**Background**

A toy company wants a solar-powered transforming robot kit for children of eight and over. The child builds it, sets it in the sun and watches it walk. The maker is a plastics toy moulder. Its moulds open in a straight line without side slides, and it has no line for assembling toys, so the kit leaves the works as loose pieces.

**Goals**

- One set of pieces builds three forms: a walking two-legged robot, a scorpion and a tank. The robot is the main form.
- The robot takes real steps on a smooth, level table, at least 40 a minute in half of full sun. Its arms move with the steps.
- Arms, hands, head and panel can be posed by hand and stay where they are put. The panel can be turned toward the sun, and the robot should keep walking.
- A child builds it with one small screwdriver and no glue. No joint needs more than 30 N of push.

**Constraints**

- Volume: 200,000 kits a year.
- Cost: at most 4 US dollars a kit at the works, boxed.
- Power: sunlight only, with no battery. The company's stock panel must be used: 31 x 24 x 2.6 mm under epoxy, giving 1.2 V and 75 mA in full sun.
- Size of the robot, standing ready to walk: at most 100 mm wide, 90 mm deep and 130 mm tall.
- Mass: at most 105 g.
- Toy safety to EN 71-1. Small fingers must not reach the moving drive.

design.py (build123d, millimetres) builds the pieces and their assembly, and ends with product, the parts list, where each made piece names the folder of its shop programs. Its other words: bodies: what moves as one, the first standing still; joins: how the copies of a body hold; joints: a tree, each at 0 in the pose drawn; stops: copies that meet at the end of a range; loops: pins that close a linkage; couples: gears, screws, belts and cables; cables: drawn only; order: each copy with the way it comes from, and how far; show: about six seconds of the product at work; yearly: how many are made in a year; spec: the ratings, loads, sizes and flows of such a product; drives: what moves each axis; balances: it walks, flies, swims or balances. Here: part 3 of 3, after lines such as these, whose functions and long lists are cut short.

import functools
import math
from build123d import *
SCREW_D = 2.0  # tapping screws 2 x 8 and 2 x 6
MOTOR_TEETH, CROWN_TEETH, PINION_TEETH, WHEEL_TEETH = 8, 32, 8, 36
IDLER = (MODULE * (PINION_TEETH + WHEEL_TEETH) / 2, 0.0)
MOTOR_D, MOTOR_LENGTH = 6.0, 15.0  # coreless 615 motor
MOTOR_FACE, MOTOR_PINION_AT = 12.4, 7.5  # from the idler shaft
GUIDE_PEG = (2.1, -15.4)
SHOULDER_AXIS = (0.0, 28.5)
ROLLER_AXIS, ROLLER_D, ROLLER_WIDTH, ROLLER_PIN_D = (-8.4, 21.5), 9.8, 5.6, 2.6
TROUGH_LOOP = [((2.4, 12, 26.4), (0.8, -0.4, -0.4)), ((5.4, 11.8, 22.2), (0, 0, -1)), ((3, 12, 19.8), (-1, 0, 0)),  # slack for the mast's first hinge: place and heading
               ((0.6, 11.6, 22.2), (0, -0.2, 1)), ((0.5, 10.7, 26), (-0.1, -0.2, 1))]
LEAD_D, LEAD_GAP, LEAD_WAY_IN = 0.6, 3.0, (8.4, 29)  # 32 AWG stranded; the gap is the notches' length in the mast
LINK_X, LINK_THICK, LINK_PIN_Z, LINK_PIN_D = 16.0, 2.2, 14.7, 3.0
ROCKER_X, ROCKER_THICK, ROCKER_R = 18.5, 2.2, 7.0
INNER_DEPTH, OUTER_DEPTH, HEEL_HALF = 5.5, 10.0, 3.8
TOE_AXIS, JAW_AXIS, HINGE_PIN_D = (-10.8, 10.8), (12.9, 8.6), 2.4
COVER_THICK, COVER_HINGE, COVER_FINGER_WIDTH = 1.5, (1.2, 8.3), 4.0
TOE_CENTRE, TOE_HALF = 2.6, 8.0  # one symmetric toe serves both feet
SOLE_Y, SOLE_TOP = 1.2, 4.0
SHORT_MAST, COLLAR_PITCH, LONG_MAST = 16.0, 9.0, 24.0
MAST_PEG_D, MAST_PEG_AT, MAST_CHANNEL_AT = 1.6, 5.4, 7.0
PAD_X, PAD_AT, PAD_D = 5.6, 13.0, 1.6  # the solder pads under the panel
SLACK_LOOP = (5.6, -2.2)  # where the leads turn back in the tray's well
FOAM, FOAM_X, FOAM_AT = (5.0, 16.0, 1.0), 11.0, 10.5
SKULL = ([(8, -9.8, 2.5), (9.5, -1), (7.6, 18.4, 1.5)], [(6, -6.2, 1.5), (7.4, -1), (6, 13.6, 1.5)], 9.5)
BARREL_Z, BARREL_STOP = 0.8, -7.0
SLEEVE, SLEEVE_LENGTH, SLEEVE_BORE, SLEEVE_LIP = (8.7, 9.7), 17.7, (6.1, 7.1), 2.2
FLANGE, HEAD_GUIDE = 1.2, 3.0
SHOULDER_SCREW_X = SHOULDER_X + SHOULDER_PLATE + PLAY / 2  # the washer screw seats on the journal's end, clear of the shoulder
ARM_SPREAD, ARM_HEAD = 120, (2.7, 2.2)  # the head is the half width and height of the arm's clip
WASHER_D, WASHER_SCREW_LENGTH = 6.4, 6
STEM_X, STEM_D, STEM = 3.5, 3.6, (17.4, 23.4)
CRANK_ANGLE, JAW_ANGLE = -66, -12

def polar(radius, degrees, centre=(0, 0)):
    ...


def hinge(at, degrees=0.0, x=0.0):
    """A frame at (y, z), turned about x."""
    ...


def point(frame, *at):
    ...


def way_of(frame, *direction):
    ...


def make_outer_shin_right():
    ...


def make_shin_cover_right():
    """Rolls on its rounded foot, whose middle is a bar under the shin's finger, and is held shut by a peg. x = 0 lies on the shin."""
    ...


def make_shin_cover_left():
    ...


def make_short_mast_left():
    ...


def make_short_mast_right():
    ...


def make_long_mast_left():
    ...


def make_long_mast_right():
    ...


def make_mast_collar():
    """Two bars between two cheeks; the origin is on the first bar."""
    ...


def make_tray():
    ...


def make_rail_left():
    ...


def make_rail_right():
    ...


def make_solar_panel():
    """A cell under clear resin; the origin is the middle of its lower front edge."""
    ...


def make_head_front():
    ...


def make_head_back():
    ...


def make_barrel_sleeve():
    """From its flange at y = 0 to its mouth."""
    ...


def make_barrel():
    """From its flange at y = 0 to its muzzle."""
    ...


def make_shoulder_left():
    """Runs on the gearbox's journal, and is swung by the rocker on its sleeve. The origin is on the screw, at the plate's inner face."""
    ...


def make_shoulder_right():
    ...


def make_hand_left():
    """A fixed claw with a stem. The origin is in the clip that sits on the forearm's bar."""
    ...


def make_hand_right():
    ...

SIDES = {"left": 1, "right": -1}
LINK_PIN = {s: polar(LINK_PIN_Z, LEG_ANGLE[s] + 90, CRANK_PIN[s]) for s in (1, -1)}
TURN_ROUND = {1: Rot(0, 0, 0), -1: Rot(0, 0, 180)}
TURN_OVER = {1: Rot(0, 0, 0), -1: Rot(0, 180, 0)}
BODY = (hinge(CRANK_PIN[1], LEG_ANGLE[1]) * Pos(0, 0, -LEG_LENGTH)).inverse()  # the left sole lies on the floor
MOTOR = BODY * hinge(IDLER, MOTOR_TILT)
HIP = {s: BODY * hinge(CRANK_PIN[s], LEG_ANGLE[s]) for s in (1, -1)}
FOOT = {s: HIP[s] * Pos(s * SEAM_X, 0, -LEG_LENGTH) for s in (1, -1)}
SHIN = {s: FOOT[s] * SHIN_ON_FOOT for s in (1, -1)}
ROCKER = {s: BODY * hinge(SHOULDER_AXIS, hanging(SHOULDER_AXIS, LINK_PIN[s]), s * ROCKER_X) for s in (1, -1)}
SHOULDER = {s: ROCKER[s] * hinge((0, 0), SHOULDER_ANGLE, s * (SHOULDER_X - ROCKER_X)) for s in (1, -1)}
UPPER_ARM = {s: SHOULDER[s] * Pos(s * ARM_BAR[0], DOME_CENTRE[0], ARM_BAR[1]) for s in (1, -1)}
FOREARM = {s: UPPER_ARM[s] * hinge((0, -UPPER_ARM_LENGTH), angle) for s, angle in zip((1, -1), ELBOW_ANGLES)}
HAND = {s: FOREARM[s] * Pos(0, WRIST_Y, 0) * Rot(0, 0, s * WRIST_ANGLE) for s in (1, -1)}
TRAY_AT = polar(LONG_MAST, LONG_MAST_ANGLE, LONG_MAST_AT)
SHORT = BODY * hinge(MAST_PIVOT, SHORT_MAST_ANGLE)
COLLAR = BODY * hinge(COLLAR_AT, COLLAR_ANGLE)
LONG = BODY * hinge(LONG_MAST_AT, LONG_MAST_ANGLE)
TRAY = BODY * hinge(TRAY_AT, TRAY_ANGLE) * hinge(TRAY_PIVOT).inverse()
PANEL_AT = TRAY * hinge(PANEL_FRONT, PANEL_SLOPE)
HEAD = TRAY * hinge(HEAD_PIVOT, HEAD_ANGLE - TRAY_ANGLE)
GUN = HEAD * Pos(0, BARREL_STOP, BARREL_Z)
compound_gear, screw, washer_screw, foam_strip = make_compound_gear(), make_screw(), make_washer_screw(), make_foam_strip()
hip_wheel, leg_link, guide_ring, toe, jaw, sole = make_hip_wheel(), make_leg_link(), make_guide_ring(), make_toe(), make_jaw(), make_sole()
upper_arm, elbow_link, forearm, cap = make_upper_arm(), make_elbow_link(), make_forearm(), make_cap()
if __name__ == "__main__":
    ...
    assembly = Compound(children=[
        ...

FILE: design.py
        SHIN[-1] * make_outer_shin_right(),  # Outer shin right-1
        SHIN[1] * Pos(-INNER_DEPTH, 0, 0) * make_shin_cover_left(),  # Shin cover left-1
        SHIN[-1] * Pos(INNER_DEPTH, 0, 0) * make_shin_cover_right(),  # Shin cover right-1
        *[FOOT[s] * Pos(s * TOE_CENTRE, 0, 0) * toe for s in (1, -1)],  # Toe
        *[SHIN[s] * hinge(JAW_AXIS, JAW_ANGLE) * jaw for s in (1, -1)],  # Jaw
        *[FOOT[s] * Pos(0, SOLE_Y, 0) * TURN_ROUND[s] * sole for s in (1, -1)],  # Sole
        SHORT * make_short_mast_left(),  # Short mast left-1
        SHORT * make_short_mast_right(),  # Short mast right-1
        COLLAR * make_mast_collar(),  # Mast collar-1
        LONG * make_long_mast_left(),  # Long mast left-1
        LONG * make_long_mast_right(),  # Long mast right-1
        TRAY * make_tray(),  # Tray-1
        TRAY * make_rail_left(),  # Rail left-1
        TRAY * make_rail_right(),  # Rail right-1
        *[PANEL_AT * Pos(x, FOAM_AT, -FOAM[2]) * foam_strip for x in (FOAM_X, -FOAM_X)],  # Foam strip
        PANEL_AT * make_solar_panel(),  # Solar panel-1
        HEAD * make_head_front(),  # Head front-1
        HEAD * make_head_back(),  # Head back-1
        GUN * make_barrel_sleeve(),  # Barrel sleeve-1
        GUN * make_barrel(),  # Barrel-1
        SHOULDER[1] * make_shoulder_left(),  # Shoulder left-1
        SHOULDER[-1] * make_shoulder_right(),  # Shoulder right-1
        *[BODY * hinge(SHOULDER_AXIS, 0, s * SHOULDER_SCREW_X) * Rot(0, s * 90, 0) * washer_screw for s in (1, -1)],  # Washer screw
        *[UPPER_ARM[s] * TURN_ROUND[s] * upper_arm for s in (1, -1)],  # Upper arm
        *[FOREARM[s] * TURN_OVER[s] * elbow_link for s in (1, -1)],  # Elbow link
        *[FOREARM[s] * TURN_OVER[s] * forearm for s in (1, -1)],  # Forearm
        HAND[1] * make_hand_left(),  # Hand left-1
        HAND[-1] * make_hand_right(),  # Hand right-1
        *[HAND[s] * Pos(s * STEM_X, STEM[0], 0) * cap for s in (1, -1)],  # Cap
    ])

BLUE = ["Gearbox left", "Gearbox right", "Tray", "Barrel", "Barrel sleeve", "Rocker left", "Rocker right", "Upper arm", "Hip wheel", "Shin cover left",
        "Shin cover right", "Inner shin left", "Inner shin right", "Outer shin left", "Outer shin right", "Head front", "Mast collar", "Cap"]
WHITE = ["Rail left", "Rail right", "Guide ring", "Chest roller", "Elbow link", "Thigh left", "Thigh right", "Toe", "Forearm", "Shoulder left", "Shoulder right",
         "Jaw", "Head back", "Short mast left", "Short mast right", "Long mast left", "Long mast right", "Leg link", "Sole", "Hand left", "Hand right"]
GEARS = ["Motor pinion", "Crown gear", "Compound gear", "Output gear"]
MOTOR_NAME = "coreless DC motor 6 x 15, 1.2 V 30 mA, with leads"


def made(names, material, finish):
    return {name: {"folder": name.lower().replace(" ", "_"), "material": material, "finish": finish} for name in names}


def axis(name, on, frame, limits=None, about=(1, 0, 0), holds_by=None, kind="hinge", **more):
    """A joint that moves the body of its own name, at a frame's origin and about one of its directions."""
    joint = {"name": name, "type": kind, "on": on, "moves": name, "at": point(frame, 0, 0, 0), "axis": way_of(frame, *about), **more}
    return joint | ({"range": limits} if limits else {}) | ({"holds_by": holds_by} if holds_by else {})


def put(*copies, frame=BODY, way=(1, 0, 0), travel=20):
    return {"put": list(copies), "from": way_of(frame, *way), "travel": travel}


def pair(joint, value):
    return {f"{side} {joint}": value for side in SIDES}


RANGES = {  # from the pose as drawn to where plastic meets plastic
    "short mast": [-111, 6], "collar": [-188, 5], "long mast": [-159, 11], "tray": [-1, 98], "head": [-202, 49],
    "shoulder": [-97, 39], "left forearm": [-50, 208], "right forearm": [-52, 206],
    "upper arm": [0, ARM_SPREAD], "hand": [-98, 2], "jaw": [-60, 72],
    "toe": [-11, 4],  # between shin and sole; with the sole off it opens further
}
INTO_CASE = (-1, 0, 0)  # the side from which the left gearbox half is filled
UNFOLDED = {"short mast": -90, "tray": 80}
SLEEVE_TRAVEL = SKULL[2] - HEAD_GUIDE - BARREL_STOP - FLANGE
BARREL_TRAVEL = SLEEVE_LENGTH - SLEEVE_LIP - FLANGE
RUN_TORQUE, STALL_TORQUE, CRANK_SPEED = 0.0042, 0.0127, 176  # N m and degrees a second at the axle
STAGE_RATIO, CROWN_RATIO = WHEEL_TEETH / PINION_TEETH, CROWN_TEETH / MOTOR_TEETH

bodies = {
    "gearbox": ["Gearbox right-1", "Gearbox left-1"],
    "crank": ["Axle-1", "Output gear-1", "Hip wheel-1", "Hip wheel-2"],
    "third gear": ["Compound gear-2"],
    "second gear": ["Compound gear-1"],
    "crown": ["Crown gear-1"],
    "rotor": ["Motor rotor-1", "Motor pinion-1"],
    "roller": ["Chest roller-1"],
    "short mast": ["Short mast left-1", "Short mast right-1"],
    "collar": ["Mast collar-1"],
    "long mast": ["Long mast left-1", "Long mast right-1"],
    "tray": ["Tray-1", "Rail left-1", "Rail right-1", "Foam strip-1", "Foam strip-2", "Solar panel-1"],
    "head": ["Head front-1", "Head back-1"],
    "sleeve": ["Barrel sleeve-1"],
    "barrel": ["Barrel-1"],
}
joints = [
    axis("crank", "gearbox", BODY, about=(-1, 0, 0)),
    axis("third gear", "gearbox", BODY * hinge(IDLER), about=(-1, 0, 0)),
    axis("second gear", "gearbox", BODY, about=(-1, 0, 0)),
    axis("crown", "gearbox", BODY * hinge(IDLER), about=(-1, 0, 0)),
    axis("rotor", "gearbox", MOTOR * Pos(0, 0, MOTOR_FACE), about=(0, 0, -1)),
    axis("roller", "gearbox", BODY * hinge(ROLLER_AXIS)),
    axis("short mast", "gearbox", SHORT, RANGES["short mast"], holds_by=["Short mast left-1", "Gearbox left-1"]),
    axis("collar", "short mast", COLLAR, RANGES["collar"], holds_by=["Mast collar-1", "Short mast left-1"]),
    axis("long mast", "collar", LONG, RANGES["long mast"], holds_by=["Long mast left-1", "Mast collar-1"], after=UNFOLDED),
    axis("tray", "long mast", BODY * hinge(TRAY_AT), RANGES["tray"], holds_by=["Tray-1", "Long mast left-1"], after={"short mast": UNFOLDED["short mast"]}),
    axis("head", "tray", HEAD, RANGES["head"], holds_by=["Head back-1", "Tray-1"], after=UNFOLDED),
    axis("sleeve", "head", GUN, [0, SLEEVE_TRAVEL], (0, 1, 0), ["Barrel sleeve-1", "Head back-1"], "slide"),
    axis("barrel", "sleeve", GUN, [0, BARREL_TRAVEL], (0, 1, 0), ["Barrel-1", "Barrel sleeve-1"], "slide"),
]
loops = []
joins = [  # every pressed peg, tab and shaft end has three crush ribs in its socket (two in a shin's slot), and the output gear's seat is knurled
    ["Gearbox left-1", "Gearbox right-1", "press"],  # two pegs locate the halves; the screws draw them shut on the motor's can and its leads
    ["Motor pinion-1", "Motor rotor-1", "press"], ["Output gear-1", "Axle-1", "press"],
    ["Idler shaft-1", "Gearbox left-1", "press"], ["Idler shaft-1", "Gearbox right-1", "press"],
    ["Short mast left-1", "Short mast right-1", "press"], ["Long mast left-1", "Long mast right-1", "press"], ["Head back-1", "Head front-1", "press"],
    ["Short mast left-1", "Gearbox left-1", "snap"], ["Short mast right-1", "Gearbox right-1", "snap"],
]
limb_order = {}
for (side, s), n in zip(SIDES.items(), (1, 2)):
    link, thigh, inner, outer, cover = f"Leg link-{n}", *(f"{name} {side}-1" for name in ("Thigh", "Inner shin", "Outer shin", "Shin cover"))
    rocker, shoulder, hand, gearbox = (f"{name} {side}-1" for name in ("Rocker", "Shoulder", "Hand", "Gearbox"))
    out, cover_hinge = (s, 0, 0), point(SHIN[s], -s * (INNER_DEPTH + COVER_THICK / 2), *COVER_HINGE)
    spread = {f"{side} upper arm": 30}  # lifts the arm clear of the leg
    bodies |= {
        f"{side} leg": [link, thigh, inner, outer, cover, f"Sole-{n}"],  # the link keeps the cover shut; off the link it folds right over
        f"{side} toe": [f"Toe-{n}"], f"{side} jaw": [f"Jaw-{n}"],
        f"{side} rocker": [rocker], f"{side} shoulder": [shoulder], f"{side} upper arm": [f"Upper arm-{n}"],
        f"{side} forearm": [f"Forearm-{n}", f"Elbow link-{n}"], f"{side} hand": [hand, f"Cap-{n}"],
    }
    joints += [
        axis(f"{side} leg", "crank", HIP[s] * Pos(s * (LINK_X + 1), 0, 0)),
        axis(f"{side} rocker", "gearbox", ROCKER[s] * Pos(s, 0, 0)),
        axis(f"{side} toe", f"{side} leg", SHIN[s] * hinge(TOE_AXIS), RANGES["toe"], holds_by=[f"Toe-{n}", outer]),
        axis(f"{side} jaw", f"{side} leg", SHIN[s] * hinge(JAW_AXIS), RANGES["jaw"], holds_by=[f"Jaw-{n}", outer], lifted=True),
        axis(f"{side} shoulder", f"{side} rocker", SHOULDER[s] * Pos(-s, 0, 0), RANGES["shoulder"], holds_by=[rocker, shoulder], after=spread),
        axis(f"{side} upper arm", f"{side} shoulder", UPPER_ARM[s], RANGES["upper arm"], (0, -s, 0), [f"Upper arm-{n}", shoulder]),
        axis(f"{side} forearm", f"{side} upper arm", FOREARM[s], RANGES[f"{side} forearm"], holds_by=[f"Forearm-{n}", f"Upper arm-{n}"], after=spread),
        axis(f"{side} hand", f"{side} forearm", HAND[s], RANGES["hand"], (0, 0, s), [hand, f"Forearm-{n}"], after=spread),
    ]
    loops += [
        {"between": [f"{side} leg", "gearbox"], "type": "slot", "at": point(BODY, s * (LINK_X + 0.7), *GUIDE_PEG), "axis": [1, 0, 0], "along": way_of(HIP[s], 0, 0, 1)},
        {"between": [f"{side} rocker", f"{side} leg"], "type": "slot", "at": point(BODY, s * (ROCKER_X + 1), *LINK_PIN[s]), "axis": [1, 0, 0], "along": way_of(ROCKER[s], 0, 0, 1)},
    ]
    joins += [
        [f"Hip wheel-{n}", "Axle-1", "press"], [f"Guide ring-{n}", gearbox, "press"], [thigh, link, "snap"], [inner, outer, "press"], [cover, inner, "snap"],
        [f"Sole-{n}", inner, "press"], [f"Sole-{n}", outer, "press"], [f"Elbow link-{n}", f"Forearm-{n}", "press"], [f"Cap-{n}", hand, "press"],
        [f"Rail {side}-1", "Tray-1", "press"],
        [f"Foam strip-{n}", "Tray-1", "glue"], [f"Foam strip-{n}", "Solar panel-1", "glue"],  # the tape is self-adhesive, and the owner uses no glue
        # The hinges that clip together
        [f"Short mast {side}-1", "Mast collar-1", "snap"], [f"Long mast {side}-1", "Mast collar-1", "snap"], [f"Long mast {side}-1", "Tray-1", "snap"],
        [f"Toe-{n}", inner, "snap"], [f"Toe-{n}", outer, "snap"], [f"Jaw-{n}", inner, "snap"], [f"Jaw-{n}", outer, "snap"],
        [f"Upper arm-{n}", shoulder, "snap"], [hand, f"Forearm-{n}", "snap"],
    ]
    limb_order[side] = [
        put(f"Hip wheel-{n}", way=out), put(link, way=out), put(f"Guide ring-{n}", way=out),
        {"group": f"{side} leg", "steps": [
            {"put": [inner]}, put(thigh, way=out), put(outer, way=out),
            put(f"Toe-{n}", frame=SHIN[s], way=(0, 0, -1)),  # its inner wall springs out into the room that the cover then takes
            put(cover, frame=SHIN[s], way=(0, 0, -1)) | {"turn": {"at": cover_hinge, "axis": way_of(SHIN[s], 0, -s, 0), "angle": 90}},
            put(f"Jaw-{n}", frame=SHIN[s], way=(0, 0, -1)), put(f"Sole-{n}", frame=FOOT[s], way=(0, 0, -1))]},
        {"put": [f"@{side} leg"], "path": [way_of(HIP[s], 0, 0, -8.4), [s * 45, 0, 0]]},
        {"group": f"{side} arm", "steps": [
            {"put": [f"Forearm-{n}"]}, put(f"Upper arm-{n}", way=(-s, 0, 0)), put(f"Elbow link-{n}", way=(-s, 0, 0)),
            put(hand, frame=HAND[s], way=out), put(f"Cap-{n}", frame=HAND[s], way=(0, 1, 0)), put(shoulder, frame=SHOULDER[s], way=(0, 0, 1)), put(rocker, way=(-s, 0, 0))]},
        put(f"@{side} arm", way=out, travel=30), put(f"Washer screw-{n}", way=out),
    ]


def lead(s, colour):
    """One of the two leads: from its pad, round its post under the panel, through both mast links and round a slack loop to the back of the motor."""
    x, inside, turn, beside = 0.8 * LEAD_D, MAST_CHANNEL_AT + LEAD_GAP / 2, (PAD_X - 0.8 * LEAD_D) / 2, s * 0.55 * LEAD_D

    def ahead(degrees):
        return 0, *polar(1, degrees)

    way = [  # body, frame, place and heading, as for the left lead
        ("tray", PANEL_AT, (PAD_X, PAD_AT - PAD_D / 2, -0.4), ahead(190)),
        ("tray", PANEL_AT, (PAD_X, SLACK_LOOP[0] + turn, SLACK_LOOP[1]), ahead(195)),
        ("tray", PANEL_AT, (x + turn, SLACK_LOOP[0], SLACK_LOOP[1] - 0.3), (-1, 0, 0)),
        ("tray", PANEL_AT, (x, SLACK_LOOP[0] + turn, SLACK_LOOP[1]), ahead(14)),
        ("tray", PANEL_AT, (x, 15.6, -FOAM[2] / 2), ahead(0)),
        ("long mast", LONG, (x, LONG_MAST - 4.4, -3.9), ahead(172)),
        ("long mast", LONG, (x, LONG_MAST - inside, -2.7), ahead(138)),
        ("long mast", LONG, (x, LONG_MAST / 2, -0.6), ahead(180)),
        ("long mast", LONG, (x, inside, -2.7), ahead(222)),
        ("long mast", LONG, (x, 4.4, -3.9), ahead(184)),
        ("collar", COLLAR, (x, COLLAR_PITCH / 2, -7), ahead(180)),
        ("short mast", SHORT, (x, SHORT_MAST - 2, -6), ahead(170)),
        ("short mast", SHORT, (x, SHORT_MAST / 2, -2.8), ahead(100)),
        ("short mast", SHORT, (x, SHORT_MAST / 2, 2.2), ahead(90)),
        *[("gearbox", BODY, at, heading) for at, heading in TROUGH_LOOP],
        ("gearbox", BODY, (0, LEAD_WAY_IN[0], LEAD_WAY_IN[1] + beside), ahead(160)),
        ("gearbox", MOTOR, (0, -beside, MOTOR_FACE + MOTOR_LENGTH), ahead(250)),
    ]
    through = [[body, point(frame, s * u, *at), list(Vector(way_of(frame, s * du, *heading)).normalized())] for body, frame, (u, *at), (du, *heading) in way]
    return {"d": LEAD_D, "finish": f"{colour} rubber", "through": through}

order = [  # motor and panel come wired together: the panel goes in first, the mast links close over the leads, and the motor goes in last
    {"group": "head", "steps": [
        {"put": ["Barrel sleeve-1"]}, put("Barrel-1", frame=HEAD, way=(0, -1, 0), travel=25),
        put("Head back-1", frame=HEAD, way=(0, 1, 0)), put("Head front-1", frame=HEAD, way=(0, -1, 0))]},
    {"group": "top", "steps": [
        {"put": ["Tray-1"]}, put("Foam strip-1", "Foam strip-2", frame=PANEL_AT, way=(0, 0, 1)), put("Solar panel-1", frame=TRAY, way=(0, 0, 1)),
        {"group": "long mast", "steps": [{"put": ["Long mast right-1"]}, put("Long mast left-1")]},
        put("@long mast", frame=LONG, way=(0, -1, 0)), put("Mast collar-1", frame=LONG, way=(0, -1, 0)),
        {"group": "short mast", "steps": [{"put": ["Short mast right-1"]}, put("Short mast left-1")]},
        put("@short mast", frame=SHORT, way=(0, -1, 0)),
        put("@head", frame=TRAY, way=(0, 0, 1), travel=25), put("Rail left-1", "Rail right-1", frame=TRAY, way=(0, 0, 1))]},
    {"put": ["Gearbox left-1"]}, put("Idler shaft-1", way=INTO_CASE),
    {"group": "axle", "steps": [{"put": ["Axle-1"]}, put("Output gear-1")]}, put("@axle", way=INTO_CASE, travel=30),
    put("Compound gear-2", way=INTO_CASE, travel=25), put("Compound gear-1", way=INTO_CASE, travel=25), put("Chest roller-1", way=INTO_CASE),
    {"group": "motor", "steps": [{"put": ["Motor case-1", "Motor rotor-1"]}, put("Motor pinion-1", frame=MOTOR, way=(0, 0, -1), travel=8)]},
    put("@motor", way=INTO_CASE), put("Crown gear-1", way=INTO_CASE),
    put("Gearbox right-1", way=INTO_CASE), put("Screw-1", "Screw-2", travel=25),
    put("@top", frame=SHORT, way=(0, 1, 0), travel=30),
    *limb_order["right"], *limb_order["left"],
]

product = {
    "name": "Solar three-form robot kit, built as the biped",
    "yearly": 200000,
    "pieces": {
        **made(BLUE, "ABS", "#26358f plastic"),
        **made(WHITE, "ABS", "#e6e5e0 plastic"),
        **made(GEARS, "acetal (POM)", "white plastic"),
        **made(["Axle", "Idler shaft"], "cold-heading steel C10C", "nickel"),
        **made(["Foam strip"], "foam", "white foam"),
        "Screw": {"bought": "TAPPING 2x8"},
        "Washer screw": {"bought": "washer-head tapping screw 2 x 6", "material": "steel", "finish": "nickel", "grams": 0.3,
                         "threads": [{"male": True, "d": SCREW_D, "pitch": -0.9, "from": [0, 0, 0], "to": [0, 0, -WASHER_SCREW_LENGTH]}]},
        "Motor case": {"bought": MOTOR_NAME, "material": "steel", "finish": "nickel", "grams": 1.8},
        "Motor rotor": {"bought": MOTOR_NAME, "material": "steel", "finish": "steel", "grams": 0.07},
        "Solar panel": {"bought": "solar panel 31 x 24, 1.2 V 75 mA", "material": "epoxy", "finish": "#1b1838 plastic", "grams": 3},
    },
    "bodies": bodies,
    "joins": joins,
    "joints": joints,
    "stops": [
        {"joint": "sleeve", "at": 0, "between": ["Barrel sleeve-1", "Head front-1"]},
        {"joint": "sleeve", "at": SLEEVE_TRAVEL, "between": ["Barrel sleeve-1", "Head back-1"]},
        {"joint": "barrel", "at": 0, "between": ["Barrel-1", "Head front-1"]},
        {"joint": "barrel", "at": BARREL_TRAVEL, "between": ["Barrel-1", "Barrel sleeve-1"]},
        *[{"joint": f"{side} upper arm", "at": ARM_SPREAD, "between": [f"Upper arm-{n}", f"Shoulder {side}-1"]} for side, n in zip(SIDES, (1, 2))],
    ],
    "loops": loops,
    "couples": [
        {"follows": "third gear", "drive": "crank", "ratio": -STAGE_RATIO, "between": ["Compound gear-2", "Output gear-1"]},
        {"follows": "second gear", "drive": "third gear", "ratio": -STAGE_RATIO, "between": ["Compound gear-1", "Compound gear-2"]},
        {"follows": "crown", "drive": "second gear", "ratio": -STAGE_RATIO, "between": ["Crown gear-1", "Compound gear-1"]},
        {"follows": "rotor", "drive": "crown", "ratio": CROWN_RATIO, "between": ["Motor pinion-1", "Crown gear-1"]},
    ],
    # A 10 ohm motor of 0.8 mN m/A that idles at 8 mA turns 10,700 rpm on 1.2 V and 30 mA. Through 364.5 to 1 at 65 % that is 29 rpm and 4.2 mN m,
    # and 12.7 mN m on the panel's whole 75 mA. A step asks 2 mN m on average and 4 at its hardest, with the joints' friction; a turn is about 13 mm.
    "drives": [{"joint": "crank", "by": ["Motor case-1", "Motor rotor-1"], "rated": RUN_TORQUE, "peak": STALL_TORQUE, "speed": CRANK_SPEED, "brake": False}],
    "balances": True,
    # One rail: the panel gives 1.2 V and 75 mA in full sun, and the motor takes 30 mA. The red lead runs from the plus pad to the motor, the blue one back.
    # There is no switch, board or sensor: shade stops it.
    "cables": [lead(1, "red"), lead(-1, "blue")],
    "order": order,
    "show": [
        {"move": {"crank": 2.4 * CRANK_SPEED}, "seconds": 2.4, "steady": True},
        {"move": {"crank": 3.4 * CRANK_SPEED, **pair("upper arm", 30), **pair("hand", -40), **pair("shoulder", -15), **pair("jaw", 40)}, "seconds": 1, "steady": True},
        {"move": {"crank": 4.4 * CRANK_SPEED, **pair("shoulder", -70), **pair("forearm", 35)}, "seconds": 1, "steady": True},
        {"move": {"crank": 5.4 * CRANK_SPEED, "short mast": 5, "collar": -20, "long mast": -22, "tray": 58}, "seconds": 1, "steady": True},
        {"move": {"crank": 6.4 * CRANK_SPEED, "head": -25}, "seconds": 1, "steady": True},
        {"move": {"crank": 7.4 * CRANK_SPEED, "sleeve": SLEEVE_TRAVEL, "barrel": BARREL_TRAVEL}, "seconds": 1, "steady": True},
    ],
    "spec": {"grams": 92.4, "size": [82, 71, 117],
             "volts": 1.2,  # the panel's, under load
             "loads": [{"joint": "crank", "newton_metres": STALL_TORQUE}]},
}
